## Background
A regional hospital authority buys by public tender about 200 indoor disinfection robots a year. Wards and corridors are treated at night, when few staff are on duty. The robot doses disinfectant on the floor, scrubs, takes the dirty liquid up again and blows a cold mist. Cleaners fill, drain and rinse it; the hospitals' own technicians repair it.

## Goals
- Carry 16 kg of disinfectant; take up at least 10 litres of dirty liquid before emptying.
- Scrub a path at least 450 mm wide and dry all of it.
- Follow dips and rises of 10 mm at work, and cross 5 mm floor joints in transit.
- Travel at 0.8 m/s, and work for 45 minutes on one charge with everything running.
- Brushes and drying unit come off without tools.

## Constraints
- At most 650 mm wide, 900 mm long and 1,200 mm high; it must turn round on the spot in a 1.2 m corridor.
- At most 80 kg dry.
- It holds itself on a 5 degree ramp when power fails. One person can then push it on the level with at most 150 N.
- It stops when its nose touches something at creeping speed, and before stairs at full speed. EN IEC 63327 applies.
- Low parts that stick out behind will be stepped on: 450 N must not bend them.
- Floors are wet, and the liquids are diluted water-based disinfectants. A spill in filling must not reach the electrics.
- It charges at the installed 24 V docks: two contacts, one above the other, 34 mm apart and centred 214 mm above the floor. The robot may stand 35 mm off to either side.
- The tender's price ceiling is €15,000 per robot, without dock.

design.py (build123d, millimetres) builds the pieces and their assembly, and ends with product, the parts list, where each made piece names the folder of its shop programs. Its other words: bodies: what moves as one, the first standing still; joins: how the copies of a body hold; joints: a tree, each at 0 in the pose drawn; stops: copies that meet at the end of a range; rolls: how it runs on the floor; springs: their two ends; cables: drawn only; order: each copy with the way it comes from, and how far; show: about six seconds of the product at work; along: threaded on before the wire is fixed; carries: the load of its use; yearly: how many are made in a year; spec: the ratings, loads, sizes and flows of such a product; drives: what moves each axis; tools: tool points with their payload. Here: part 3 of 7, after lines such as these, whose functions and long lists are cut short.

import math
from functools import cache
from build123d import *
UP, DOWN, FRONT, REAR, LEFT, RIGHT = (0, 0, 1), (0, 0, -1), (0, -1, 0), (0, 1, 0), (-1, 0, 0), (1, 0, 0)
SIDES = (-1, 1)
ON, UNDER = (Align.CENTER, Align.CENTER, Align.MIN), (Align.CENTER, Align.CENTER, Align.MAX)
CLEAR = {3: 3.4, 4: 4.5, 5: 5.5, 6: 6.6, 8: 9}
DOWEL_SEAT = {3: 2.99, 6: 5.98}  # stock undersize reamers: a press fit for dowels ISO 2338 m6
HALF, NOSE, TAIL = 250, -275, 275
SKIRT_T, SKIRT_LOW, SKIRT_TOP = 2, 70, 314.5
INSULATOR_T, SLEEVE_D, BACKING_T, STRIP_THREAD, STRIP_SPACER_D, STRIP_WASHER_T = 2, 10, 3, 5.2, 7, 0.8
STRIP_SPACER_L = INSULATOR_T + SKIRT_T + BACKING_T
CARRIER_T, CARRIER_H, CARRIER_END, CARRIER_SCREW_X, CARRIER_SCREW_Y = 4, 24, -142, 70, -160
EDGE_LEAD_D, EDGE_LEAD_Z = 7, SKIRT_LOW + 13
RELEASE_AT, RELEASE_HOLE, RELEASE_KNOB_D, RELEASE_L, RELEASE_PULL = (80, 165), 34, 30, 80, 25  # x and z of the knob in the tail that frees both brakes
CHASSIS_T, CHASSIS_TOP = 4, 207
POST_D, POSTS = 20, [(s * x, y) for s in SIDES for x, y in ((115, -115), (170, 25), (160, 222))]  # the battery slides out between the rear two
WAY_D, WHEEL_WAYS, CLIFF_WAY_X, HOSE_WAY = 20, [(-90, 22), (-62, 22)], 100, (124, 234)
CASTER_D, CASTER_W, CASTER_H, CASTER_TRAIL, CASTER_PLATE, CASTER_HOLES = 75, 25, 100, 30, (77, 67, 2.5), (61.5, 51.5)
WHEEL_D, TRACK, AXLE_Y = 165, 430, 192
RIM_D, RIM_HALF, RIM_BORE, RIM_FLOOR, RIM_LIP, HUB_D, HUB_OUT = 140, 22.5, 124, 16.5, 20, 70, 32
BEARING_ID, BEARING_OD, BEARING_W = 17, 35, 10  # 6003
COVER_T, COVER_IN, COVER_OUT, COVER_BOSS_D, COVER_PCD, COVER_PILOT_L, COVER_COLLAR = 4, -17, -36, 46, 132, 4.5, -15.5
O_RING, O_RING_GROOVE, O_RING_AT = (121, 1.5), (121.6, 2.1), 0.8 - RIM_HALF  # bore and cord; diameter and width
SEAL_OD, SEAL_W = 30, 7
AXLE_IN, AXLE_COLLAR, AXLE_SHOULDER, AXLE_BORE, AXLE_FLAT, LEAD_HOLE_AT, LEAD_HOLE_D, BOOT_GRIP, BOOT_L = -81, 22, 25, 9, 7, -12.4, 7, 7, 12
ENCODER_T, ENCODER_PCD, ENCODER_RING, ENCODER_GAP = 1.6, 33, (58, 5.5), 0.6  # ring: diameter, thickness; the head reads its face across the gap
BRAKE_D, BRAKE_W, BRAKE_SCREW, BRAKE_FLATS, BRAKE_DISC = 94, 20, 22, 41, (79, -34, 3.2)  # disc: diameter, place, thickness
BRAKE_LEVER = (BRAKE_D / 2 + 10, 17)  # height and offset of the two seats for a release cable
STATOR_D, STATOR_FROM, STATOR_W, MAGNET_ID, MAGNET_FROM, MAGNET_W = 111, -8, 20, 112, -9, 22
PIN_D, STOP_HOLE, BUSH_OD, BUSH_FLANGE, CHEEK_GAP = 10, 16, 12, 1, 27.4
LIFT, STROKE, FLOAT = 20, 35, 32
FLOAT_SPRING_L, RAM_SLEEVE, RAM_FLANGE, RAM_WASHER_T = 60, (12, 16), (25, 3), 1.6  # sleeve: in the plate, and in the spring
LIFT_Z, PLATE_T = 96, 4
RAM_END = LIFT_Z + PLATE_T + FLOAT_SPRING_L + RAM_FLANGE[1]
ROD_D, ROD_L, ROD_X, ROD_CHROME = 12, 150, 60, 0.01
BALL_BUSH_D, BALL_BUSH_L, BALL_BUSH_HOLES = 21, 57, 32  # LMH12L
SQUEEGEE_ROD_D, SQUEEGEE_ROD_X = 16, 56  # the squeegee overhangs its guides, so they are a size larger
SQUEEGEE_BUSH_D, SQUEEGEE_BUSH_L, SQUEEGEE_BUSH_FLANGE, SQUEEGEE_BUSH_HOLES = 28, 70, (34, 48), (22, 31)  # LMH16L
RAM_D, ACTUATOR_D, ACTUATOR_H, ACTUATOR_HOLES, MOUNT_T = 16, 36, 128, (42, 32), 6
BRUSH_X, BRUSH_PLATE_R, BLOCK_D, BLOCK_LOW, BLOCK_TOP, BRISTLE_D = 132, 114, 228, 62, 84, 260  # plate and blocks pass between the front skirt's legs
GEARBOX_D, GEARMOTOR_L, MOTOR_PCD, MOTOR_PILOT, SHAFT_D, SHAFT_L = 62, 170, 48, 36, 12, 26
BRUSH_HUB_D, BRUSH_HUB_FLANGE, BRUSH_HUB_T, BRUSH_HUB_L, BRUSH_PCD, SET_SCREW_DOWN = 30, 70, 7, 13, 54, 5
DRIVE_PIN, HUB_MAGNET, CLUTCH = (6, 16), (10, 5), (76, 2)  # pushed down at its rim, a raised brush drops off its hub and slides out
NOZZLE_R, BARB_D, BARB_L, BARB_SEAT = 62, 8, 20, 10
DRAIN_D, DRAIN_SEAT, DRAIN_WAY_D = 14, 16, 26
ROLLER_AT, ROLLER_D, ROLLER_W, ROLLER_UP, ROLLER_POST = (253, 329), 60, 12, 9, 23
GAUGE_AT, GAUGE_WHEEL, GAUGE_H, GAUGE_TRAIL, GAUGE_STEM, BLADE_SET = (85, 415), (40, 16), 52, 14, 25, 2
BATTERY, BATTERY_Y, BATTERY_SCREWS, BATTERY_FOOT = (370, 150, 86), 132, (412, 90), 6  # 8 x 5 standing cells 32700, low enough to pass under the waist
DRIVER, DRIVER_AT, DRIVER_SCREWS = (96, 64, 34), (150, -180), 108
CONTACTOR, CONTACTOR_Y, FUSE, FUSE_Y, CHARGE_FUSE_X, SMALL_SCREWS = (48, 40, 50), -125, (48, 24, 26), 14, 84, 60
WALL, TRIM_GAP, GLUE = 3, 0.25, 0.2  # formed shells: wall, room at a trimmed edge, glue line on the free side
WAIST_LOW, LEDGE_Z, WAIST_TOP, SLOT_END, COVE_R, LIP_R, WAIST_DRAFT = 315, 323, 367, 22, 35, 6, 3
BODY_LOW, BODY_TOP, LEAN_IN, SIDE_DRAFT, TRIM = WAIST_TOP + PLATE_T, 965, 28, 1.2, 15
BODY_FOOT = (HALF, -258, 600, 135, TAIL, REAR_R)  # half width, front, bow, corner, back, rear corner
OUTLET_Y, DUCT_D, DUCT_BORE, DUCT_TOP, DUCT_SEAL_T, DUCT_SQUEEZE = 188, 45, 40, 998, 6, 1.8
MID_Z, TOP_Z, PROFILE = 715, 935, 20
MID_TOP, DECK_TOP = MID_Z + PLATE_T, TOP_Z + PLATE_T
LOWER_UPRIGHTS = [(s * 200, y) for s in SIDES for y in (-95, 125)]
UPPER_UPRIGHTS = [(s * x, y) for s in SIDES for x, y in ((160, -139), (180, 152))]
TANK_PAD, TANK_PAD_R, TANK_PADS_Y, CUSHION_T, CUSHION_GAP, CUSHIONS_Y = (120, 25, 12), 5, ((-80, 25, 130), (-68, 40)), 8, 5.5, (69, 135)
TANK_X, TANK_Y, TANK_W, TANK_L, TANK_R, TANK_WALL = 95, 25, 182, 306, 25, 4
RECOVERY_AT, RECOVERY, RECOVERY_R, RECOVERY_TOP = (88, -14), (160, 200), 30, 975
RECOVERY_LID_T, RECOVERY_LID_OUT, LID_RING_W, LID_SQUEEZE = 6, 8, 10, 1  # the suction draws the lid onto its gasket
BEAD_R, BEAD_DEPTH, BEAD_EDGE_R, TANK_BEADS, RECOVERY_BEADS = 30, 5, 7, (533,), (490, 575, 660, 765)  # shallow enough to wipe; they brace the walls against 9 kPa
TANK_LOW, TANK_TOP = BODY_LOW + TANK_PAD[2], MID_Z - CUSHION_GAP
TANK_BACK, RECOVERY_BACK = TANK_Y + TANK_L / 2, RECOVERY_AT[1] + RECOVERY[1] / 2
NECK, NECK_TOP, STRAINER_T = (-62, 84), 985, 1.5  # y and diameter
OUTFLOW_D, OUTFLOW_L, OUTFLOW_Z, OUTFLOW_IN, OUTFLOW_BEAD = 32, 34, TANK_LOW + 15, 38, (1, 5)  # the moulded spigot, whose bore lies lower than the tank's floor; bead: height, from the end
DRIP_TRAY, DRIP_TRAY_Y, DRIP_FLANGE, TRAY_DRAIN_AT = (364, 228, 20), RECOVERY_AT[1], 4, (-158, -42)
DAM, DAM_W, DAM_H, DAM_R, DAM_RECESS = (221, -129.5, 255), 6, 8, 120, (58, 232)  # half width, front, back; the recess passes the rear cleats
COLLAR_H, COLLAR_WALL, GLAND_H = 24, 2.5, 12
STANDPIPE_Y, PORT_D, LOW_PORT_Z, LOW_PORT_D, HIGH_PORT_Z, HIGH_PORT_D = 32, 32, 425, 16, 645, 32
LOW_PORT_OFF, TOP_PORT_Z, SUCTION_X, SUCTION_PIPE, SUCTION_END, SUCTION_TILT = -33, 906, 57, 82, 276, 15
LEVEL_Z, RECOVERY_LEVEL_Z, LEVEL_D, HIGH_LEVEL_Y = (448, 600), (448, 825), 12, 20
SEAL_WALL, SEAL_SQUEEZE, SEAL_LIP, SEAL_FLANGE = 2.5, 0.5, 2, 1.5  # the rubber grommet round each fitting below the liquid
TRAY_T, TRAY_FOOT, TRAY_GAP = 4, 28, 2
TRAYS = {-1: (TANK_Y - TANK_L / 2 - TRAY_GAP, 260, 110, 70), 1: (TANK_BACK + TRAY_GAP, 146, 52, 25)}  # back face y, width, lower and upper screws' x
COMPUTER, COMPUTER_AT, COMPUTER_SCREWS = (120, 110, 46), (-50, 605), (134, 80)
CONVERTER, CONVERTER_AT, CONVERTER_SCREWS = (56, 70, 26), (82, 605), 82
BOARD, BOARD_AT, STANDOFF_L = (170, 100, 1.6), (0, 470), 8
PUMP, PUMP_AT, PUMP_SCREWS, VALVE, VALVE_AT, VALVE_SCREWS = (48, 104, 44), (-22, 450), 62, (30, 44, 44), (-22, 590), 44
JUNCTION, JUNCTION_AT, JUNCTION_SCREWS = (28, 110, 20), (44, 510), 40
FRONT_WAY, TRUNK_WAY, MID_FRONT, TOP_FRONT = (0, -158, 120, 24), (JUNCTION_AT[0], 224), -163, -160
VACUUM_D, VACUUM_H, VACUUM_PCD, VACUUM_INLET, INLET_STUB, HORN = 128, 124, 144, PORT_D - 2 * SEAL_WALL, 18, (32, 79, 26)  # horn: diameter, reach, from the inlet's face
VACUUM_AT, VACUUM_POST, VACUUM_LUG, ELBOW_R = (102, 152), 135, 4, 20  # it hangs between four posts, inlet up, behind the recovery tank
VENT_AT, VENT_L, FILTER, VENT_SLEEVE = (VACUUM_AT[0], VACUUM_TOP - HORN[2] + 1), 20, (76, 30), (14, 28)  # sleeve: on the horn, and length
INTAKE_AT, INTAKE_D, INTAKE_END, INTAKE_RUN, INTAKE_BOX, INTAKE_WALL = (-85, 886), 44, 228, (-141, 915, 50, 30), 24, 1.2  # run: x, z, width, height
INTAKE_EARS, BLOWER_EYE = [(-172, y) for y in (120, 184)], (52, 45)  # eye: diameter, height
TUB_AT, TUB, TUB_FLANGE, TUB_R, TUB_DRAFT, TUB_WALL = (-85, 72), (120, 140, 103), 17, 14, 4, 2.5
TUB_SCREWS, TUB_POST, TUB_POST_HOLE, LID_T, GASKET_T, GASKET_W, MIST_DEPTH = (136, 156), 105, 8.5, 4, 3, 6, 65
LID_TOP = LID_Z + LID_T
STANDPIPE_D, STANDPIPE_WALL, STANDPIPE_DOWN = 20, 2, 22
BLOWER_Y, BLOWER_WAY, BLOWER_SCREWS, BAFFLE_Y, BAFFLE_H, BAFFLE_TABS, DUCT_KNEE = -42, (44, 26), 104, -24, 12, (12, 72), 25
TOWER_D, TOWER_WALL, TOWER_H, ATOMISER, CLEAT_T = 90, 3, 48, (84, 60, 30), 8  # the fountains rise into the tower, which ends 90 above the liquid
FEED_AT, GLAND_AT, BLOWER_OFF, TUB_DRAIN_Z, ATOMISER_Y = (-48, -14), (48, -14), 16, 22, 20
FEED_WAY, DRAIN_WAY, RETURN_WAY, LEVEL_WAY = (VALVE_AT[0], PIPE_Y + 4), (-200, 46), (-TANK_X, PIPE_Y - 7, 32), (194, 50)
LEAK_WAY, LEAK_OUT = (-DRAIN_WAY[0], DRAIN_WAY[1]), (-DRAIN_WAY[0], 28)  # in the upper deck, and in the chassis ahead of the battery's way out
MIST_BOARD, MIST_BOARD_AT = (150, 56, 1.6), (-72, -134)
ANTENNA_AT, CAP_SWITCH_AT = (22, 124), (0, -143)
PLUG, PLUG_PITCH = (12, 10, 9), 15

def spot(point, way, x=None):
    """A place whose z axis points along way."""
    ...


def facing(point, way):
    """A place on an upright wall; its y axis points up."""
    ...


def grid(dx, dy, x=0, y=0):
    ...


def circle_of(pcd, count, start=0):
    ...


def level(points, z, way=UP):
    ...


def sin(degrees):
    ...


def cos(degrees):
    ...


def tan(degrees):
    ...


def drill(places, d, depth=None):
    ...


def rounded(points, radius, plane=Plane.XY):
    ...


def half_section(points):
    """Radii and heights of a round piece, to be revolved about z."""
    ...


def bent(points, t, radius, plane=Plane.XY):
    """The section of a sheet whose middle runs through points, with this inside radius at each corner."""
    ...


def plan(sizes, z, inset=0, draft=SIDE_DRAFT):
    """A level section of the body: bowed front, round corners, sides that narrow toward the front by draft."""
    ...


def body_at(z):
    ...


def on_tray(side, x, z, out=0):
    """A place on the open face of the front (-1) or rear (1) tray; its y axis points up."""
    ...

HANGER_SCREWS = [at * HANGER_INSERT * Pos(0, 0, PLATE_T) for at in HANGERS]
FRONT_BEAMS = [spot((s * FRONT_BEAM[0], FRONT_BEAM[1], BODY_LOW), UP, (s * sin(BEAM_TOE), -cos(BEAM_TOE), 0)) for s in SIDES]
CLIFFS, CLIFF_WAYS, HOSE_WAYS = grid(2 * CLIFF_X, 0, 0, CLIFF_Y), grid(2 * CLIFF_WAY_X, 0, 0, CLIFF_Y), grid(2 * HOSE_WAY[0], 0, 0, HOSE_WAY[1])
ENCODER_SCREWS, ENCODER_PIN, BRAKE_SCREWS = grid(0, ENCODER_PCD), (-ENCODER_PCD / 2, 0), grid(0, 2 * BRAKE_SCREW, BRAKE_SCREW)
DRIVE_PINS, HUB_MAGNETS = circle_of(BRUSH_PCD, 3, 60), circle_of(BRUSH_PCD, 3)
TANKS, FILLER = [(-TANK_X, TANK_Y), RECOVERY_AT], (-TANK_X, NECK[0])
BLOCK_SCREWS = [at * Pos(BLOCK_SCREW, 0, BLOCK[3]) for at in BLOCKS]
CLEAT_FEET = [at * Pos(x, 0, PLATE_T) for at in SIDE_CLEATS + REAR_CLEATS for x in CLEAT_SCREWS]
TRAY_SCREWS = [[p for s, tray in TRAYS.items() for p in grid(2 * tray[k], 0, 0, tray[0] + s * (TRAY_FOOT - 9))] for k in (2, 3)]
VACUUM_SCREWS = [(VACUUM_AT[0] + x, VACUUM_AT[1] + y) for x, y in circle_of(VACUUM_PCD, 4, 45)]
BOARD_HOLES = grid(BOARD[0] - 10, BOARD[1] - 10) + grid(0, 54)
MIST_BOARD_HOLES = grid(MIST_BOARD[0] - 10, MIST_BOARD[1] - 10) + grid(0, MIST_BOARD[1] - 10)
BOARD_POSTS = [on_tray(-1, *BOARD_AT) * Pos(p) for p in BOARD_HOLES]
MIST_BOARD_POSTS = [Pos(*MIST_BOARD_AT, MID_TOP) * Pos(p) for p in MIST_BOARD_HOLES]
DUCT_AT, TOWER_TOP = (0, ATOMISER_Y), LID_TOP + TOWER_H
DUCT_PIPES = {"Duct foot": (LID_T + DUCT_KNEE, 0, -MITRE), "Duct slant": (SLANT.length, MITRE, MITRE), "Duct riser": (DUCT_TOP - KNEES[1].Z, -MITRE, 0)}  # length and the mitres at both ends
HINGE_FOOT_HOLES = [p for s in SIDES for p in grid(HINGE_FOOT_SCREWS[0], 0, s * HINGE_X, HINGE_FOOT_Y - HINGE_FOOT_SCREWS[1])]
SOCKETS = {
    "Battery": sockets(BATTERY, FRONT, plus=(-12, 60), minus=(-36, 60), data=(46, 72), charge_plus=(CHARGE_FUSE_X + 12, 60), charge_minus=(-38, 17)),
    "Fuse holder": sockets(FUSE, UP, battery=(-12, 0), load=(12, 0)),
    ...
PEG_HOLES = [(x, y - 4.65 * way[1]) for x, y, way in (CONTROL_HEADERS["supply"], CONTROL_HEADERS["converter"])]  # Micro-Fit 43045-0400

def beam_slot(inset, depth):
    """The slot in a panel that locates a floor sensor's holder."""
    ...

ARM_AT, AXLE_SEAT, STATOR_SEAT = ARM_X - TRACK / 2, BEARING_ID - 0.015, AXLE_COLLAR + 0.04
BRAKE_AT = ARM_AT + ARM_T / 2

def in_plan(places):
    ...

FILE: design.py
@cache
def make_upper_deck():
    with BuildPart() as deck:
        extrude(plan(BODY_FOOT, 0, 0.5), amount=PLATE_T)
        with BuildSketch():
            with Locations(FRONT_WAY[:2]):
                SlotOverall(*[v + 2 * COLLAR_WALL + 0.6 for v in FRONT_WAY[2:]])
        extrude(amount=PLATE_T, mode=Mode.SUBTRACT)
        drill(HOSE_WAYS, WAY_D)
        drill([LEAK_WAY], DRAIN_SEAT)
        drill(in_plan(HANGER_SCREWS), CLEAR[4])
        drill([DRAIN_WAY], DRAIN_WAY_D)
        drill(POSTS, CLEAR[8])
        drill(LOWER_UPRIGHTS, CLEAR[6])
        drill(in_plan(CLEAT_FEET) + TRAY_SCREWS[0], 4)
        add([Pos(0, 0, -WAIST_TOP) * at * beam_slot(0, PLATE_T) for at in FRONT_BEAMS], mode=Mode.SUBTRACT)
    return deck.part


@cache
def make_cable_collar():
    """Bonded into the deck with sealant; its rounded mouths keep the leads off the cut edge."""
    length, width = FRONT_WAY[2:]
    with BuildPart() as collar:
        with BuildSketch(Plane.XY.offset(-PLATE_T)):
            SlotOverall(length + 2 * COLLAR_WALL, width + 2 * COLLAR_WALL)
        extrude(amount=PLATE_T + COLLAR_H)
        with BuildSketch():
            SlotOverall(length + 16, width + 16)
        extrude(amount=COLLAR_WALL)
        with BuildSketch():
            SlotOverall(length, width)
        extrude(amount=COLLAR_H, both=True, mode=Mode.SUBTRACT)
        fillet([e for k in (0, -1) for e in collar.faces().sort_by(Axis.Z)[k].inner_wires()[0].edges()], 1.5)
    return collar.part


def dam_outline(inset):
    (half, front, back), (recess, floor) = DAM, DAM_RECESS
    right = [(half - inset, front + inset), (half - inset, back - inset), (recess + inset, back - inset), (recess + inset, floor - inset)]
    with BuildSketch() as outline:
        Polygon(*right, *[(-x, y) for x, y in right[::-1]], align=None)
        fillet(outline.vertices().filter_by(lambda v: abs(v.X) < half / 2), DAM_W)
        fillet(outline.vertices().filter_by(lambda v: abs(v.X) > half / 2 and v.Y > 0), DAM_R - inset)
        fillet(outline.vertices().group_by(Axis.Y)[0], 3 * DAM_W - inset)
    return outline.sketch


@cache
def make_deck_rim():
    with BuildPart() as rim:
        extrude(dam_outline(0), amount=DAM_H, dir=UP)
        extrude(dam_outline(DAM_W), amount=DAM_H, dir=UP, mode=Mode.SUBTRACT)
    return rim.part


def recovery_plan(grow, z=0):
    """The recovery tank's section, grown all round."""
    with BuildSketch(Plane.XY.offset(z)) as section:
        RectangleRounded(*[v + 2 * grow for v in RECOVERY], RECOVERY_R + grow)
    return section.sketch


def inner_deck(z, front, round_necks):
    with BuildSketch() as outline:
        add(plan(body_at(z + PLATE_T), 0, WALL + 9))
        with Locations((0, front - 100)):
            Rectangle(2 * HALF, 200, mode=Mode.SUBTRACT)
        fillet(outline.vertices().group_by(Axis.Y)[0], 30)
        with Locations(FILLER):
            Circle(NECK[1] / 2 + round_necks, mode=Mode.SUBTRACT)
        with Locations(RECOVERY_AT):
            add(recovery_plan(round_necks), mode=Mode.SUBTRACT)
    return outline.sketch


@cache
def make_middle_deck():
    with BuildPart() as deck:
        extrude(inner_deck(MID_Z, MID_FRONT, 1.5), amount=PLATE_T)
        drill([(-TANK_X, STANDPIPE_Y)], PORT_D + 0.5)
        drill([DRAIN_WAY], DRAIN_WAY_D)
        drill(LOWER_UPRIGHTS + UPPER_UPRIGHTS, CLEAR[6])
        drill(TRAY_SCREWS[1], CLEAR[4])
        drill(VACUUM_SCREWS + grid(*TUB_SCREWS, *TUB_AT), 4)
        drill(in_plan(MIST_BOARD_POSTS), 3)
        drill([FEED_WAY, TRUNK_WAY, LEVEL_WAY], WAY_D)
        drill([RETURN_WAY[:2]], RETURN_WAY[2])
    return deck.part


@cache
def make_top_deck():
    with BuildPart() as deck:
        extrude(inner_deck(TOP_Z, TOP_FRONT, SEAL_WALL), amount=PLATE_T)
        drill([(0, OUTLET_Y)], DUCT_D + 1)
        drill(UPPER_UPRIGHTS, CLEAR[6])
        drill(in_plan(BLOCK_SCREWS), 4)
        drill([TRAY_DRAIN_AT], DRAIN_SEAT)
        drill(HINGE_FOOT_HOLES + INTAKE_EARS, CLEAR[4])
        drill([ANTENNA_AT, CAP_SWITCH_AT], 12.2)
    return deck.part


def profile_section():
    """Slot 6 aluminium profile, 20 x 20."""
    with BuildSketch() as section:
        RectangleRounded(PROFILE, PROFILE, 1.5)
        with PolarLocations(0, 4):
            Polygon((11, -3), (11, 3), (8.2, 3), (8.2, 5.5), (6.8, 5.5), (4.6, 3), (4.6, -3), (6.8, -5.5), (8.2, -5.5), (8.2, -3), align=None, mode=Mode.SUBTRACT)
        Circle(2.5, mode=Mode.SUBTRACT)
    return section.sketch


def upright(length):
    with BuildPart() as bar:
        extrude(profile_section(), amount=length)
        drill([(0, 0, 0), (0, 0, length)], 6, 16)
    return bar.part


@cache
def make_lower_upright():
    return upright(MID_Z - BODY_LOW)


@cache
def make_upper_upright():
    return upright(TOP_Z - MID_TOP)


def tray_spots(side, at, dx, dy, out=0):
    return [on_tray(side, *at, out) * Pos(p) for p in grid(dx, dy)]


def tray(side, threads):
    back, width, lower, upper = TRAYS[side]
    y, tip, low, top = back + side * TRAY_T / 2, back + side * TRAY_FOOT, BODY_LOW + TRAY_T / 2, MID_Z - TRAY_T / 2
    with BuildPart() as part:
        extrude(bent([(tip, low), (y, low), (y, top), (tip, top)], TRAY_T, TRAY_T, Plane.YZ), amount=width / 2, both=True)
        if side < 0:  # the trunk rises here
            with Locations((0, back, BODY_LOW)):
                Box(FRONT_WAY[2] + 20, 3 * TRAY_FOOT, 40, mode=Mode.SUBTRACT)
        drill(level(TRAY_SCREWS[0], BODY_LOW), CLEAR[4], 5)
        drill(level(TRAY_SCREWS[1], MID_Z), 4, 5)
        for d, places in threads:
            drill(places, d, 5)
    return part.part


@cache
def make_electronics_tray():
    return tray(-1, [(4, tray_spots(-1, COMPUTER_AT, *COMPUTER_SCREWS) + tray_spots(-1, CONVERTER_AT, 0, CONVERTER_SCREWS)), (3, BOARD_POSTS)])


@cache
def make_pump_tray():
    return tray(1, [(4, tray_spots(1, PUMP_AT, PUMP_SCREWS, 0) + tray_spots(1, VALVE_AT, VALVE_SCREWS, 0) + tray_spots(1, JUNCTION_AT, JUNCTION_SCREWS, 0))])


def bare_board(sizes, holes, pegs=()):
    with BuildPart() as board:
        Box(*sizes, align=ON)
        drill(holes, 3.2)
        for peg in pegs:
            drill([peg], 3)
    return board.part


@cache
def make_control_board():
    return bare_board(BOARD, BOARD_HOLES, PEG_HOLES)


@cache
def make_mist_board():
    return bare_board(MIST_BOARD, MIST_BOARD_HOLES)


# Tanks and mist unit

OUTFLOWS = [facing((side * TANK_X - x, back - y + OUTFLOW_L, OUTFLOW_Z - TANK_LOW), REAR) for side, (x, y), back in zip(SIDES, TANKS, (TANK_BACK, RECOVERY_BACK))]


def fitted_out(shape, sizes, corner, beads, outflow, inset):
    """Gives a tank's body its beads and its drain spigot, inset under the outer face."""
    out, (high, back) = BEAD_R - BEAD_DEPTH, OUTFLOW_BEAD
    with BuildPart() as tank:
        add(shape)
        for z in beads:
            with BuildSketch(Plane.XY.offset(z - TANK_LOW), mode=Mode.PRIVATE) as ring:
                RectangleRounded(*[v + 2 * out for v in sizes], corner + out)
            way = ring.sketch.wire()
            with BuildSketch(Plane(way @ 0, z_dir=way % 0)):
                Circle(BEAD_R + inset)
            sweep(path=way, mode=Mode.SUBTRACT)
            fillet(tank.edges(Select.NEW).filter_by(Plane.XY), BEAD_EDGE_R - inset)
        with Locations(outflow):
            Cylinder(OUTFLOW_D / 2 - inset, OUTFLOW_IN + OUTFLOW_L - inset, align=UNDER)
        if inset:
            fillet(tank.edges().filter_by(GeomType.BSPLINE).sort_by(Axis.Z)[0], 0.7 * inset)
        else:
            r = OUTFLOW_D / 2
            with Locations(outflow * Pos(0, 0, -back)):  # the hose's clamp lies behind this bead
                add(spun((0, -2.5), (r, -2.5), (r + high, -1), (r + high, 0), (r, 3), (0, 3)))
    return tank.part


@cache
def tank_body(inset, past=0):
    half = (TANK_TOP - TANK_LOW) / 2
    with BuildPart() as tank:
        with Locations((0, 0, half)):
            Box(TANK_W - 2 * inset, TANK_L - 2 * inset, 2 * (half - inset))
        fillet(tank.edges(), TANK_R - inset)
        with Locations((0, NECK[0] - TANK_Y, half)):
            Cylinder(NECK[1] / 2 - inset, NECK_TOP - TANK_LOW - half + past, align=ON)
        if inset:
            fillet(tank.faces().filter_by(Plane.XY).sort_by(Axis.Z)[-2].inner_wires()[0].edges(), 0.9 * inset)
    return fitted_out(tank.part, (TANK_W, TANK_L), TANK_R, TANK_BEADS, OUTFLOWS[0], inset)


@cache
def recovery_body(inset, past=0):
    with BuildPart() as tank:
        extrude(recovery_plan(-inset, inset), amount=RECOVERY_TOP - TANK_LOW - inset + past)
        fillet(tank.edges().group_by(Axis.Z)[0], TANK_R - inset)
    return fitted_out(tank.part, RECOVERY, RECOVERY_R, RECOVERY_BEADS, OUTFLOWS[1], inset)


def rear_ports(length, *ports):
    """The holes for the grommets in a tank's rear wall, each given by its x, height and fitting."""
    return [(facing((x, length / 2, z - TANK_LOW), REAR), d + 2 * SEAL_WALL) for x, z, d in ports]


TANK_PORTS = [(Pos(0, STANDPIPE_Y - TANK_Y, TANK_TOP - TANK_LOW), PORT_D),
              *rear_ports(TANK_L, (0, HIGH_PORT_Z, HIGH_PORT_D), *[(0, z, LEVEL_D) for z in LEVEL_Z], (LOW_PORT_OFF, LOW_PORT_Z, LOW_PORT_D))]
RECOVERY_PORTS = [*rear_ports(RECOVERY[1], *[(x - RECOVERY_AT[0], TOP_PORT_Z, VACUUM_INLET) for x in (VACUUM_AT[0], SUCTION_X)], (TANK_X - RECOVERY_AT[0], RECOVERY_LEVEL_Z[0], LEVEL_D)),
                  (facing((RECOVERY[0] / 2, HIGH_LEVEL_Y - RECOVERY_AT[1], RECOVERY_LEVEL_Z[1] - TANK_LOW), RIGHT), LEVEL_D + 2 * SEAL_WALL)]


def hollow_tank(body, ports):
    with BuildPart() as tank:
        add(body(0))
        add(body(TANK_WALL, 1), mode=Mode.SUBTRACT)
        for at, d in ports:
            drill([at], d, 2 * TANK_WALL)
    return tank.part

@cache
def make_tank():
    """16 litres below the neck."""
    return hollow_tank(tank_body, TANK_PORTS)


@cache
def make_recovery_tank():
    """12 litres to the high switch; the float shuts 25 higher."""
    return hollow_tank(recovery_body, RECOVERY_PORTS)


def recovery_ring(outer, inner, t):
    """A flat frame round the recovery tank's section, between two offsets from its outer face."""
    with BuildPart() as ring:
        extrude(recovery_plan(outer), amount=t)
        extrude(recovery_plan(inner), amount=t, mode=Mode.SUBTRACT)
    return ring.part


@cache
def make_recovery_lid():
    """Clear, and lifted by its overhang."""
    with BuildPart() as lid:
        extrude(recovery_plan(RECOVERY_LID_OUT), amount=RECOVERY_LID_T)
    return lid.part


@cache
def make_lid_ring():
    """Cemented under the lid; it centres it in the tank's mouth."""
    return recovery_ring(-TANK_WALL - 1.5, -TANK_WALL - 1.5 - LID_RING_W, RECOVERY_LID_T)


@cache
def make_lid_gasket():
    return recovery_ring(3, -TANK_WALL - 1.2, GASKET_T)


def tank_strip(t):
    with BuildPart() as pad:
        with BuildSketch():
            RectangleRounded(*TANK_PAD[:2], TANK_PAD_R)
        extrude(amount=t)
    return pad.part


@cache
def make_tank_pad():
    return tank_strip(TANK_PAD[2])


@cache
def make_tank_cushion():
    """Holds the disinfectant's tank down, and takes up the scatter of its height."""
    return tank_strip(CUSHION_T)


@cache
def tub_room(grow, reach, sizes=TUB):
    """The room inside the mist tub or the drip tray, grown by grow, with the plate that forms its flange."""
    w, l, h = sizes
    low, top, inset = TUB_WALL - grow, h - grow, (TUB_WALL - grow) / cos(TUB_DRAFT)
    with BuildPart() as room:
        with BuildSketch(Plane.XY.offset(top)):
            RectangleRounded(w - 2 * inset, l - 2 * inset, TUB_R + 8 - inset)
        extrude(amount=top - low, dir=DOWN, taper=TUB_DRAFT)
        fillet(room.edges().group_by(Axis.Z)[0], 6 + grow)
        with Locations((0, 0, top)):
            Box(w + 2 * reach, l + 2 * reach, 10, align=ON)
        fillet(room.faces().filter_by(Plane.XY).sort_by(Axis.Z)[1].inner_wires()[0].edges(), 4 - grow)
    return room.part


TUB_DRAIN = spot((-TANK_X - TUB_AT[0], TUB[1] / 2 - (TUB[2] - TUB_WALL - TUB_DRAIN_Z) * tan(TUB_DRAFT), TUB_DRAIN_Z), (0, 1, -tan(TUB_DRAFT)))
STANDPIPE_AT = (-TANK_X - TUB_AT[0], STANDPIPE_Y - TUB_AT[1])
DRIP_HOLES = [((x, y - DRIP_TRAY_Y), d) for (x, y), d in ((FILLER, NECK[1] + 2 * SEAL_WALL), (TRAY_DRAIN_AT, DRAIN_SEAT + 1.5))]
DRIP_WINDOW = Pos(RECOVERY_AT[0], RECOVERY_AT[1] - DRIP_TRAY_Y) * recovery_plan(SEAL_WALL)


@cache
def make_mist_tub():
    with BuildPart() as tub:
        add(tub_room(TUB_WALL, TUB_FLANGE))
        add(tub_room(0, 2 * TUB_FLANGE), mode=Mode.SUBTRACT)
        drill(grid(*TUB_SCREWS), TUB_POST_HOLE)
        drill([STANDPIPE_AT], STANDPIPE_D, 10)
        drill([TUB_DRAIN], BARB_SEAT + 2 * SEAL_WALL, 8)
    return tub.part


@cache
def make_drip_tray():
    """Sealed round the filler and the recovery tank; what is spilt in filling or rinsing runs down a hose to the floor."""
    with BuildPart() as tray:
        add(tub_room(TUB_WALL, DRIP_FLANGE, DRIP_TRAY))
        add(tub_room(0, 2 * DRIP_FLANGE, DRIP_TRAY), mode=Mode.SUBTRACT)
        for at, d in DRIP_HOLES:
            drill([at], d)
        extrude(DRIP_WINDOW, amount=2 * TUB_WALL, mode=Mode.SUBTRACT)
    return tray.part


@cache
def make_atomiser_cleat():
    """Welded to the tub's floor; it takes the atomiser's front corners, and the tub's rear wall stops it behind."""
    w, l, _ = ATOMISER
    with BuildPart() as cleat:
        with BuildSketch():
            with Locations((0, -l / 2 - 1)):
                RectangleRounded(w + 2, 14, 2)
            RectangleRounded(w + 0.6, l + 0.6, 10.3, mode=Mode.SUBTRACT)
        extrude(amount=CLEAT_T)
    return cleat.part


def tub_outline(hole):
    with BuildSketch() as outline:
        RectangleRounded(TUB[0] + 2 * TUB_FLANGE, TUB[1] + 2 * TUB_FLANGE, 4)
        with GridLocations(*TUB_SCREWS, 2, 2):
            Circle(hole / 2, mode=Mode.SUBTRACT)
    return outline.sketch


@cache
def make_mist_gasket():
    with BuildPart() as gasket:
        extrude(tub_outline(TUB_POST_HOLE), amount=GASKET_T)
        with BuildSketch():
            RectangleRounded(TUB[0] + 4, TUB[1] + 4, TUB_R + 10)
            with Locations(*grid(TUB[0] + 4 + 2 * GASKET_W + 20, 0)):  # narrow between the posts, so that it squeezes lightly
                RectangleRounded(20, TUB[1] - 20, 3)
            with Locations(*grid(0, TUB[1] + 4 + 2 * GASKET_W + 20)):
                RectangleRounded(TUB[0] - 20, 20, 3)
        extrude(amount=GASKET_T, mode=Mode.SUBTRACT)
    return gasket.part


@cache
def make_lid_frame():
    """Keeps the lid flat on its gasket."""
    with BuildPart() as frame:
        extrude(tub_outline(CLEAR[4]), amount=PLATE_T)
        with BuildSketch():
            RectangleRounded(TUB[0] + 2, TUB[1] + 2, 8)
        extrude(amount=PLATE_T, mode=Mode.SUBTRACT)
    return frame.part


LID_SCREWS = grid(BLOWER_SCREWS, 0, 0, BLOWER_Y)


@cache
def make_mist_lid():
    with BuildPart() as lid:
        extrude(tub_outline(CLEAR[4]), amount=LID_T)
        with BuildSketch():
            with Locations((BLOWER_OFF, BLOWER_Y)):
                RectangleRounded(*BLOWER_WAY, 3)
            with Locations(*grid(BAFFLE_TABS[1], 0, 0, BAFFLE_Y)):
                Rectangle(BAFFLE_TABS[0] + 0.3, LID_T + 0.3)
        extrude(amount=LID_T, mode=Mode.SUBTRACT)
        drill([DUCT_AT], TOWER_D - 2 * TOWER_WALL)
        drill([FEED_AT, GLAND_AT], BARB_SEAT)
        drill(LID_SCREWS, CLEAR[4])
    return lid.part


@cache
def make_baffle():
    """Welded under the lid, between blower and discs: it keeps spray from the blower, and the air sweeps under it into the tower."""
    with BuildPart() as baffle:
        extrude(rounded([(-52, 0), (-51, -BAFFLE_H), (51, -BAFFLE_H), (52, 0)], 1.5), amount=LID_T / 2, both=True)
        with Locations(*grid(BAFFLE_TABS[1], 0)):
            Box(BAFFLE_TABS[0], 2 * LID_T, LID_T)
    return baffle.part


@cache
def make_mist_tower():
    return sleeve(TOWER_D, TOWER_D - 2 * TOWER_WALL, TOWER_H)


@cache
def make_tower_cap():
    return sleeve(TOWER_D, DUCT_D + 0.2, LID_T)


@cache
def make_standpipe():
    """The overflow that holds the depth over the discs."""
    return sleeve(STANDPIPE_D, STANDPIPE_D - 2 * STANDPIPE_WALL, STANDPIPE_DOWN + TUB_WALL + MIST_DEPTH)


def duct_pipe(name):
    length, first, last = DUCT_PIPES[name]
    with BuildPart() as pipe:
        with Locations((0, 0, -DUCT_D)):
            add(sleeve(DUCT_D, DUCT_BORE, length + 2 * DUCT_D))
        split(bisect_by=Plane((0, 0, 0), z_dir=(-sin(first), 0, cos(first))))
        split(bisect_by=Plane((0, 0, length), z_dir=(sin(last), 0, -cos(last))))
    return pipe.part


@cache
def make_duct_foot():
    return duct_pipe("Duct foot")


@cache
def make_duct_slant():
    return duct_pipe("Duct slant")


@cache
def make_duct_riser():
    return duct_pipe("Duct riser")


@cache
def make_duct_seal():
    return sleeve(DUCT_D + 6, DUCT_BORE - 2, DUCT_SEAL_T)


EYE_AT = Vector(TUB_AT[0], TUB_AT[1] + BLOWER_Y - BLOWER_WAY[1] / 2 - 2, LID_TOP + BLOWER_EYE[1])
INTAKE_FACE, INTAKE_ROOT = EYE_AT.Y - DUCT_SEAL_T + DUCT_SQUEEZE, INTAKE_END - VENT_SLEEVE[0] - 2


def intake_body(inset):
    """A box before the blower's eye, a flat run under the top deck, and a box with a spigot behind the inlet."""
    x, z, width, height = INTAKE_RUN
    with BuildPart() as body:
        with BuildSketch(Plane.XZ.offset(-INTAKE_FACE + INTAKE_BOX / 2)), Locations((x, z)):
            RectangleRounded(width - 2 * inset, height - 2 * inset, 5 - inset)
        extrude(amount=INTAKE_ROOT - INTAKE_FACE, dir=REAR)
        for back, centre, d in ((INTAKE_FACE, (EYE_AT.X, EYE_AT.Z), BLOWER_EYE[0] + 14), (INTAKE_ROOT, INTAKE_AT, INTAKE_D + 4)):
            start = Vector(x, z + (height - INTAKE_D) / 2 - 1)
            with BuildSketch(Plane.XZ.offset(inset - back)):
                with Locations((x, z)):
                    RectangleRounded(width - 2 * inset, height - 2 * inset, 5 - inset)
                with Locations(centre):
                    Circle(d / 2 - inset)
                SlotCenterPoint((start + Vector(centre)) / 2, centre, INTAKE_D - 2 * inset)
            extrude(amount=INTAKE_BOX - 2 * inset)
        with Locations(spot((INTAKE_AT[0], INTAKE_END, INTAKE_AT[1]), REAR)):
            Cylinder(INTAKE_D / 2 - inset, INTAKE_END - INTAKE_ROOT + INTAKE_BOX / 2, align=UNDER)
    return body.part


@cache
def make_intake_duct():
    with BuildPart() as duct:
        add(intake_body(0))
        with Locations(*level(INTAKE_EARS, TOP_Z)):
            Box(16, 12, 16, align=UNDER)
        add(intake_body(INTAKE_WALL), mode=Mode.SUBTRACT)
        drill([spot((EYE_AT.X, INTAKE_FACE, EYE_AT.Z), REAR)], BLOWER_EYE[0], 2 * INTAKE_WALL)
        drill(level(INTAKE_EARS, TOP_Z), 5, 8)  # heat-set inserts M4
    return duct.part


@cache
def make_intake_seal():
    return sleeve(BLOWER_EYE[0] + 13, BLOWER_EYE[0], DUCT_SEAL_T)


# Standard parts

HEADS = {"ISO4762": {3: (5.5, 3), 4: (7, 4), 5: (8.5, 5), 6: (10, 6), 8: (13, 8)}, "ISO7380": {3: (5.7, 1.65), 4: (7.6, 2.2), 5: (9.5, 2.75), 6: (10.5, 3.3), 8: (14, 4.4)}}


def sleeve(outer, bore, length):
    with BuildPart() as part:
        Cylinder(outer / 2, length, align=ON)
        drill([Pos()], bore)
    return part.part


def spun(*points):
    with BuildPart() as part:
        revolve(half_section(points), Axis.Z)
    return part.part


@cache
def keyed_plug():
    """A socket with its plug and the plug's latch."""
    w, d, h = PLUG
    with BuildPart() as plug:
        with Locations((0, 0, -2)):
            Box(w, d, h / 2 + 2, align=ON)
        Box(w - 2, d - 2, h, align=ON)
        with Locations((0, d / 2, 0)):
            Box(w / 3, 2, h - 2, align=ON)
    return plug.part


def plugs(name):
    with Locations(*SOCKETS[name].values()):
        add(keyed_plug())


@cache
def make_screw(standard, d, length):
    r, top = d / 2, 0
    if standard in HEADS:
        head, top = HEADS[standard][d]
        crown = [(head / 2, top), (0, top)] if standard == "ISO4762" else [(head / 2, 0.2 * top), (0.4 * head, 0.7 * top), (0.28 * head, top), (0, top)]
        outline = [(r, 0), (head / 2, 0), *crown]
    else:
        outline = [(r, -0.62 * d), (1.12 * d, 0), (0, 0)] if standard == "ISO10642" else [(r, 0), (0, 0)]
    with BuildPart() as screw:
        revolve(half_section([(0, -length), (0.8 * r, -length), (r, 0.2 * r - length), *outline]), Axis.Z)
        with BuildSketch(Plane.XY.offset(top)):
            RegularPolygon(0.3 * d, 6, major_radius=False)
        extrude(amount=-0.4 * d, mode=Mode.SUBTRACT)
    return screw.part


def hexagon(flats, length, bore):
    with BuildPart() as part:
        with BuildSketch():
            RegularPolygon(flats / 2, 6, major_radius=False)
            Circle(bore / 2, mode=Mode.SUBTRACT)
        extrude(amount=length)
    return part.part


@cache
def make_nut():
    return hexagon(7, 3.2, 4)


@cache
def make_lead_sleeve():
    return sleeve(EDGE_LEAD_D + 0.2, 3.5, CARRIER_T + SKIRT_T + CHASSIS_T + 2)


LOCK_NUTS = {6: (10, 5.2, 7), 8: (13, 6.8, 9.2)}  # ISO 7040: flats, hexagon, height


@cache
def make_lock_nut(d):
    flats, body, height = LOCK_NUTS[d]
    with BuildPart() as nut:
        add(hexagon(flats, body, d))
        add(spun((d / 2, body), (0.47 * flats, body), (0.4 * flats, height), (d / 2, height)))
    return nut.part


@cache
def make_hinge_nut():
    return spun((3, -0.9), (4.36, -0.9), (4.36, 0), (5.5, 0), (5.5, 4), (3, 4))


@cache
def make_ram_washer():
    return sleeve(16, 8.4, RAM_WASHER_T)


@cache
def make_strip_washer():
    return sleeve(9, 4.3, STRIP_WASHER_T)


@cache
def make_strip_spacer():
    """The lug is clamped on brass right through to the strip; the plastics carry neither clamp nor current."""
    return sleeve(STRIP_SPACER_D, 4.3, STRIP_SPACER_L)


@cache
def make_dowel(d, length):
    with BuildPart() as pin:
        Cylinder(d / 2, length, align=ON)
        chamfer(pin.edges().filter_by(GeomType.CIRCLE), d / 12)
    return pin.part


@cache
def make_hub_magnet():
    with BuildPart() as magnet:
        Cylinder(HUB_MAGNET[0] / 2, HUB_MAGNET[1], align=ON)
    return magnet.part


@cache
def make_cover_o_ring():
    with BuildPart() as ring:
        Torus(sum(O_RING) / 2, O_RING[1] / 2)
    return ring.part


@cache
def make_axle_boot():
    """Stretched over the axle's end and the cable; the bore behind it is potted."""
    r = AXLE_SEAT / 2 - 0.6
    return spun((r, BOOT_GRIP), (r + 2.5, BOOT_GRIP), (r + 2.5, -2), (5.5, -8), (5.5, -BOOT_L), (4, -BOOT_L), (4, 0), (r, 0))


@cache
def make_wheel_brake():
    """Springs clamp the disc unless the coil is fed, or a cable draws its release yoke; the yoke is drawn fixed"""
    (d, at, t), bore, room = BRAKE_DISC, BEARING_ID / 2 + 0.05, COVER_BOSS_D / 2 + 1
    low, floor = at - BRAKE_AT - 0.1, COVER_OUT - BRAKE_AT - 1
    with BuildPart() as brake:
        add(spun((bore + 0.5, 0), (BRAKE_D / 2, 0), (BRAKE_D / 2, BRAKE_W), (room, BRAKE_W), (room, low + t + 0.2), (d / 2 + 0.5, low + t + 0.2), (d / 2 + 0.5, low), (room, low), (room, floor), (bore, floor), (bore, 0.5)))
        drill(level(BRAKE_SCREWS, 0, DOWN), 5, 12)
        with Locations(*[spot((BRAKE_LEVER[0], y, BRAKE_W / 2), RIGHT) for _, y in grid(0, 2 * BRAKE_LEVER[1])]):
            Box(10, 12, 16, align=UNDER)
        plugs("Wheel brake")
    return brake.part


@cache
def make_brake_disc():
    d, _, t = BRAKE_DISC
    with BuildSketch() as bore:
        Circle(COVER_BOSS_D / 2 + 0.05)
        Rectangle(d, BRAKE_FLATS + 0.1, mode=Mode.INTERSECT)
    with BuildPart() as disc:
        Cylinder(d / 2, t, align=ON)
        extrude(bore.sketch, amount=t, mode=Mode.SUBTRACT)
    return disc.part


@cache
def make_release_body():
    """Its two cables and the lead of its switch leave by the inner end."""
    end = -RELEASE_L + 10
    return spun((0, -RELEASE_L), (5.5, -RELEASE_L), (5.5, -16), (6, -16), (6, 0), (9, 0), (9, 4), (3.05, 4), (3.05, end + RELEASE_PULL + 6), (4.6, end + RELEASE_PULL + 6), (4.6, end), (0, end))


@cache
def make_release_knob():
    r, end = RELEASE_KNOB_D / 2, -RELEASE_L + 10
    return spun((0, end), (4.5, end), (4.5, end + 6), (3, end + 6), (3, 8), (6, 8), (6, 20), (r, 24), (r, 30), (r - 4, 33), (0, 33))


@cache
def make_gauge_stem():
    return spun((0, -10), (6, -10), (6, -8.1), (4, -8.1), (4, -4), (14, -4), (13, 0), (4, 0), (4, GAUGE_STEM), (0, GAUGE_STEM))


GAUGE_AXLE = (0, GAUGE_TRAIL, GAUGE_WHEEL[0] / 2 - GAUGE_H)


@cache
def make_gauge_fork():
    half = GAUGE_WHEEL[1] / 2 + 0.5
    with BuildPart() as fork:
        with BuildSketch(Plane.YZ):
            Polygon((-14, -6), (-14, -12), (GAUGE_TRAIL - 4, GAUGE_AXLE[2] - 5), (GAUGE_TRAIL + 6, GAUGE_AXLE[2] - 5), (14, -6), align=None)
        extrude(amount=half + 2, both=True)
        with Locations((0, 0, -8)):
            Box(2 * half, GAUGE_H, GAUGE_H, align=UNDER, mode=Mode.SUBTRACT)
        add(spun((0, -7), (14, -7), (14, -4.05), (0, -4.05)))
        drill([Pos()], 8.2, 9)
        with Locations(spot(GAUGE_AXLE, RIGHT)):
            Cylinder(2.5, 2 * half + 7)
    return fork.part


@cache
def make_gauge_wheel():
    with BuildPart() as wheel:
        Cylinder(GAUGE_WHEEL[0] / 2, GAUGE_WHEEL[1])
        fillet(wheel.edges().filter_by(GeomType.CIRCLE), 3)
        drill([Pos()], 5.2)
    return wheel.part


GAUGE_NUT_T = 6.8


@cache
def make_gauge_nut():
    return hexagon(13, GAUGE_NUT_T, 8)


def standoff(d, flats, length, stud):
    with BuildPart() as part:
        with BuildSketch():
            RegularPolygon(flats / 2, 6, major_radius=False)
        extrude(amount=length)
        Cylinder(d / 2, stud, align=UNDER)
        drill([(0, 0, length)], d, min(length - 2, 10))
    return part.part


@cache
def make_board_standoff():
    return standoff(3, 5.5, STANDOFF_L, 4)


@cache
def make_tub_standoff():
    return standoff(4, 7, TUB_POST, 4)


@cache
def make_vacuum_standoff():
    return standoff(4, 8, VACUUM_POST, 4)


@cache
def make_waist_insert():
    return spun((2, 0), (2.5, 0), (2.5, -6), (2, -6))


@cache
def make_pin_clip():
    with BuildPart() as clip:
        add(sleeve(16, 8, 1))
        with Locations((0, -8, 0)):
            Box(7, 16, 3, mode=Mode.SUBTRACT)
    return clip.part


@cache
def make_pivot_bush():
    return spun((PIN_D / 2 + 0.02, BUSH_FLANGE), (9, BUSH_FLANGE), (9, 0), (BUSH_OD / 2 + 0.035, 0), (BUSH_OD / 2 + 0.035, BUSH_FLANGE - 10), (PIN_D / 2 + 0.02, BUSH_FLANGE - 10))


@cache
def make_bearing_inner_ring():
    return sleeve(22.8, BEARING_ID, BEARING_W)


@cache
def make_bearing_outer_ring():
    return sleeve(BEARING_OD, 22.9, BEARING_W)


@cache
def make_wheel_seal():
    r, lip = SEAL_OD / 2 + 0.1, BEARING_ID / 2
    return spun((lip + 1, 0), (r, 0), (r, SEAL_W), (r - 1.5, SEAL_W), (r - 1.5, 1.5), (lip + 2, 1.5), (lip + 2, SEAL_W - 1), (lip, SEAL_W - 2))


@cache
def make_tyre():
    with BuildPart() as tyre:
        with Locations((0, 0, -RIM_HALF)):
            Cylinder(WHEEL_D / 2, RIM_HALF + RIM_LIP, align=ON)
        fillet(tyre.edges().filter_by(GeomType.CIRCLE), 8)
        drill([Pos()], RIM_D)
    return tyre.part


@cache
def make_wheel_stator():
    with BuildPart() as stator:
        with BuildSketch(Plane.XY.offset(STATOR_FROM)):
            Circle(STATOR_D / 2)
            Circle(AXLE_COLLAR / 2, mode=Mode.SUBTRACT)
            with PolarLocations(STATOR_D / 2 - 9, 27):
                Rectangle(20, 2, mode=Mode.SUBTRACT)
        extrude(amount=STATOR_W)
        with Locations((0, 0, STATOR_FROM + STATOR_W / 2)), PolarLocations(STATOR_D / 2 - 10, 27, 180 / 27):  # the coils
            Box(14, 7, STATOR_W + 6)
        drill(level(ENCODER_SCREWS, STATOR_FROM, DOWN), 3, 8 - ENCODER_T)
        drill(level([ENCODER_PIN], STATOR_FROM, DOWN), DOWEL_SEAT[3], 8 - ENCODER_T)
    return stator.part


@cache
def make_magnet_ring():
    with BuildPart() as ring:
        with BuildSketch():
            Circle(RIM_BORE / 2 - 0.03)
            Circle(MAGNET_ID / 2, mode=Mode.SUBTRACT)
            with PolarLocations(MAGNET_ID / 2, 30):
                Rectangle(6, 1.2, mode=Mode.SUBTRACT)
        extrude(amount=MAGNET_W)
    return ring.part


@cache
def make_encoder_board():
    with BuildPart() as board:
        add(sleeve(70, AXLE_SHOULDER + 0.1, ENCODER_T))  # centred by the axle's shoulder, clocked by a dowel
        drill(ENCODER_SCREWS, CLEAR[3])
        drill([ENCODER_PIN], 3.1)
        with Locations((-(ENCODER_RING[0] + COVER_BOSS_D) / 4, 0)):  # the reading head, over the middle of the ring's track
            Box(4, 4, STATOR_FROM + RIM_HALF - COVER_PILOT_L - ENCODER_RING[1] - ENCODER_GAP, align=ON)
    return board.part


@cache
def make_encoder_ring():
    return sleeve(ENCODER_RING[0], COVER_BOSS_D + 0.08, ENCODER_RING[1])


@cache
def make_caster_plate():
    with BuildPart() as plate:
        Box(*CASTER_PLATE, align=UNDER)
        fillet(plate.edges().filter_by(Axis.Z), 6)
        drill(grid(*CASTER_HOLES), 8.2)
        add(spun((0, -2), (23, -2), (23, -7), (5, -7), (5, -14.2), (8, -14.2), (6, -16.5), (0, -16.5)))  # upper race and king pin
    return plate.part


CASTER_AXLE = (-CASTER_TRAIL, 0, CASTER_D / 2 - CASTER_H)


@cache
def make_caster_fork():
    with BuildPart() as fork:
        with BuildSketch(Plane.XZ):
            with Locations(CASTER_AXLE[::2]):
                Circle(10.5)
            with Locations((0, -16)):
                Rectangle(48, 9)
            make_hull()
        extrude(amount=18.5, both=True)
        with Locations((0, 0, -14)):
            Box(2 * CASTER_D, 32, CASTER_H, align=UNDER, mode=Mode.SUBTRACT)
        add(spun((0, -11.5), (25, -11.5), (23, -7.05), (0, -7.05)))  # lower race
        drill([Pos()], 10.2, 15)
        with Locations(spot(CASTER_AXLE, REAR)):
            Cylinder(4, 50)
        for way in (FRONT, REAR):
            add(spot(Vector(CASTER_AXLE) + Vector(way) * 18.5, way) * hexagon(13, 5, 7))
    return fork.part


@cache
def make_caster_wheel():
    r, w = CASTER_D / 2 - 9, CASTER_W / 2 - 1
    return spun((4.1, -15.8), (9, -15.8), (9, -5), (r - 4, -5), (r - 3, -w), (r, -w), (r, w), (r - 3, w), (r - 4, 5), (9, 5), (9, 15.8), (4.1, 15.8))


@cache
def make_caster_tread():
    with BuildPart() as tread:
        Cylinder(CASTER_D / 2, CASTER_W)
        fillet(tread.edges().filter_by(GeomType.CIRCLE), 4)
        drill([Pos()], CASTER_D - 18)
    return tread.part


@cache
def make_ball_bush():
    with BuildPart() as bush:
        with BuildSketch():
            RectangleRounded(28, 42, 10)
        extrude(amount=MOUNT_T)
        Cylinder(BALL_BUSH_D / 2, BALL_BUSH_L - MOUNT_T, align=UNDER)
        drill([Pos()], ROD_D + 0.03)
        drill(grid(0, BALL_BUSH_HOLES), CLEAR[4])
    return bush.part


@cache
def make_squeegee_ball_bush():
    with BuildPart() as bush:
        with BuildSketch():
            RectangleRounded(*SQUEEGEE_BUSH_FLANGE, 10)
        extrude(amount=MOUNT_T)
        Cylinder(SQUEEGEE_BUSH_D / 2, SQUEEGEE_BUSH_L - MOUNT_T, align=UNDER)
        drill([Pos()], SQUEEGEE_ROD_D + 0.03)
        drill(grid(*SQUEEGEE_BUSH_HOLES), CLEAR[4])
    return bush.part


RAM_L = CHASSIS_TOP - RAM_END + STROKE + 20


@cache
def make_lift_actuator():
    piston = RAM_L + RAM_END - CHASSIS_TOP
    with BuildPart() as case:
        with BuildSketch():
            RectangleRounded(ACTUATOR_HOLES[0] + 12, ACTUATOR_HOLES[1] + 12, 5)
        extrude(amount=MOUNT_T)
        r, bore = ACTUATOR_D / 2, RAM_D / 2 + 0.05
        add(spun((bore, 0), (r, 0), (r, 75), (r - 1.5, 75), (r - 1.5, ACTUATOR_H), (0, ACTUATOR_H), (0, piston), (10.1, piston), (10.1, piston - 10 - STROKE), (bore, piston - 10 - STROKE)))
        drill([Pos()], 2 * bore, MOUNT_T + 1)
        drill(grid(*ACTUATOR_HOLES), CLEAR[4])
        plugs("Lift actuator")
    return case.part


@cache
def make_lift_ram():
    return spun((4, 0), (RAM_D / 2, 0), (RAM_D / 2, RAM_L - 10), (10, RAM_L - 10), (10, RAM_L), (0, RAM_L), (0, 16), (4, 16))


@cache
def make_brush_motor():
    r = GEARBOX_D / 2
    with BuildPart() as motor:
        add(spun((SHAFT_D / 2 + 0.05, -3), (MOTOR_PILOT / 2, -3), (MOTOR_PILOT / 2, 0), (r, 0), (r, 55), (r - 1.5, 56), (r - 1.5, GEARMOTOR_L - 14), (r - 0.5, GEARMOTOR_L - 14),
                 (r - 0.5, GEARMOTOR_L - 3), (r - 4, GEARMOTOR_L), (0, GEARMOTOR_L), (0, 24.1), (SHAFT_D / 2 + 0.05, 24.1), (SHAFT_D / 2 + 0.05, 8.1), (9.1, 8.1), (9.1, 3.9), (SHAFT_D / 2 + 0.05, 3.9)))
        drill(circle_of(MOTOR_PCD, 4, 45), 5, 10)
        plugs("Brush motor")
    return motor.part


@cache
def make_brush_motor_shaft():
    r = SHAFT_D / 2 - 0.01
    with BuildPart() as shaft:
        add(spun((0, -SHAFT_L), (r - 0.5, -SHAFT_L), (r, 0.5 - SHAFT_L), (r, 4), (9, 4), (9, 8), (r, 8), (r, 24), (0, 24)))
        with Locations((SHAFT_D / 2, 0, -SHAFT_L)):
            Box(2, SHAFT_D, 40, mode=Mode.SUBTRACT)
    return shaft.part


@cache
def make_brush_block():
    r, h = BLOCK_D / 2, BLOCK_TOP - BLOCK_LOW
    with BuildPart() as block:
        add(spun((BRUSH_HUB_D / 2 + 0.1, 0), (r, 0), (r, h - 5), (r - 5, h), (NOZZLE_R + 12, h), (NOZZLE_R + 9, 8), (NOZZLE_R - 9, 8), (NOZZLE_R - 12, h), (BRUSH_HUB_D / 2 + 0.1, h)))
        drill([(0, 0, h)], CLUTCH[0], CLUTCH[1])
        drill(level(DRIVE_PINS, h), DRIVE_PIN[0] + 1, DRIVE_PIN[1])
        drill(circle_of(2 * NOZZLE_R, 8), 10)  # the liquid falls through here
    return block.part


@cache
def make_brush_clutch():
    with BuildPart() as plate:
        add(spun((BRUSH_HUB_D / 2 + 0.1, 0), (CLUTCH[0] / 2, 0), (CLUTCH[0] / 2, CLUTCH[1]), (BRUSH_HUB_D / 2 + 1.1, CLUTCH[1]), (BRUSH_HUB_D / 2 + 0.1, CLUTCH[1] - 1)))
        drill(DRIVE_PINS, DRIVE_PIN[0] + 0.5)
    return plate.part


@cache
def make_bristles():
    h, root, tip = BLOCK_LOW - LIFT, BLOCK_D / 2 - 4, BRISTLE_D / 2
    with BuildPart() as bristles:
        add(spun((NOZZLE_R + 14, 0), (root, 0), (tip, -h), (NOZZLE_R + 20, -h)))
        with BuildSketch(Plane.XY.offset(-h)):
            with PolarLocations(tip - 10, 48):
                Rectangle(36, 2)
        extrude(amount=h - 2, mode=Mode.SUBTRACT)
    return bristles.part


def catch(d, wall=PLATE_T, seat=0):
    """The shank of a push-in fitting up to its seat; its bead snaps behind the wall."""
    return [(d / 2 - 0.5, -wall - 4), (d / 2 + 0.4, -wall - 0.6), (d / 2, -wall - 0.2), (d / 2, seat)]


def barb(d, length):
    """The end that a hose goes on, from its root to its bore."""
    r = d / 2
    return [(r, length - 6), (r + 0.6, length - 6), (r - 0.3, length), (r - 1.5, length)]


@cache
def make_hose_barb(d, hole, wall, seat=0):
    return spun((d / 2 - 1.5, -wall - 4), *catch(hole, wall, seat), (hole / 2 + 2, seat), (hole / 2 + 2, 5), (d / 2, 5), *barb(d, BARB_L))


@cache
def make_port_seal(d, wall=TANK_WALL):
    """A top-hat grommet, which the fitting's shank squeezes against the hole by a sixth."""
    bore, r = d / 2 - SEAL_SQUEEZE, d / 2 + SEAL_WALL
    return spun((bore, SEAL_FLANGE), (r + 2.5, SEAL_FLANGE), (r + 2.5, 0), (r, 0), (r, -wall - 0.3), (r + 0.7, -wall - 0.6), (r - 0.3, -wall - SEAL_LIP), (bore, -wall - SEAL_LIP))


@cache
def make_neck_seal():
    """The same top-hat section, laid round the recovery tank."""
    wall = TUB_WALL + PLATE_T + SEAL_LIP
    with BuildPart() as seal:
        extrude(recovery_plan(SEAL_WALL + 1.5), amount=SEAL_FLANGE)
        extrude(recovery_plan(SEAL_WALL), amount=-wall)
        extrude(recovery_plan(-SEAL_SQUEEZE), amount=wall, both=True, mode=Mode.SUBTRACT)
    return seal.part


IN_SEAL = (TANK_WALL + SEAL_LIP, SEAL_FLANGE)


@cache
def make_squeegee_knob():
    with BuildPart() as knob:
        with BuildSketch(Plane.XY.offset(9)):
            Circle(16)
            with PolarLocations(19, 7):
                Circle(5.5, mode=Mode.SUBTRACT)
        extrude(amount=11)
        Cylinder(7, 9, align=ON)
        Cylinder(3, 55, align=UNDER)
    return knob.part


@cache
def make_roller_post():
    top = ROLLER_UP + ROLLER_W + 0.2
    return spun((2.6, 0), (6, 0), (6, ROLLER_UP - 0.2), (4.5, ROLLER_UP - 0.2), (4.5, top), (6, top), (6, ROLLER_POST), (2.6, ROLLER_POST))


@cache
def make_corner_roller():
    r, w = ROLLER_D / 2, ROLLER_W
    return spun((4.6, 0), (r - 2, 0), (r, 2), (r, w - 2), (r - 2, w), (4.6, w))


def cased(name, sizes, screws, foot=2, hole=CLEAR[4], fins=0):
    """A boxed unit on a foot plate with screw holes."""
    w, l, h = sizes
    with BuildPart() as unit:
        Box(w, l, h, align=ON)
        fillet(unit.edges().filter_by(Axis.Z), 3)
        with BuildSketch():
            RectangleRounded(max(w, screws[0] + 2.5 * hole), max(l, screws[1] + 2.5 * hole), 3)
        extrude(amount=foot)
        drill(grid(*screws), hole)
        if fins:
            with Locations((0, 0, h)), GridLocations((w - 8) / fins, 1, fins, 1):
                Box(4, l, 12, mode=Mode.SUBTRACT)
        plugs(name)
    return unit.part


@cache
def make_battery():
    with BuildPart() as battery:
        add(cased("Battery", BATTERY, BATTERY_SCREWS, BATTERY_FOOT))
        Box(BATTERY_SCREWS[0] - 16, BATTERY[1], 2, mode=Mode.SUBTRACT)  # it stands on its two flanges, clear of the screws' tips under it
    return battery.part


@cache
def make_wheel_driver():
    return cased("Wheel driver", DRIVER, (DRIVER_SCREWS, 0), fins=10)


@cache
def make_brush_driver():
    return cased("Brush driver", DRIVER, (DRIVER_SCREWS, 0), fins=10)


@cache
def make_contactor():
    return cased("Contactor", CONTACTOR, (SMALL_SCREWS, 0))


@cache
def make_fuse_holder():
    return cased("Fuse holder", FUSE, (SMALL_SCREWS, 0))


@cache
def make_charge_fuse():
    return cased("Charge fuse", FUSE, (SMALL_SCREWS, 0))
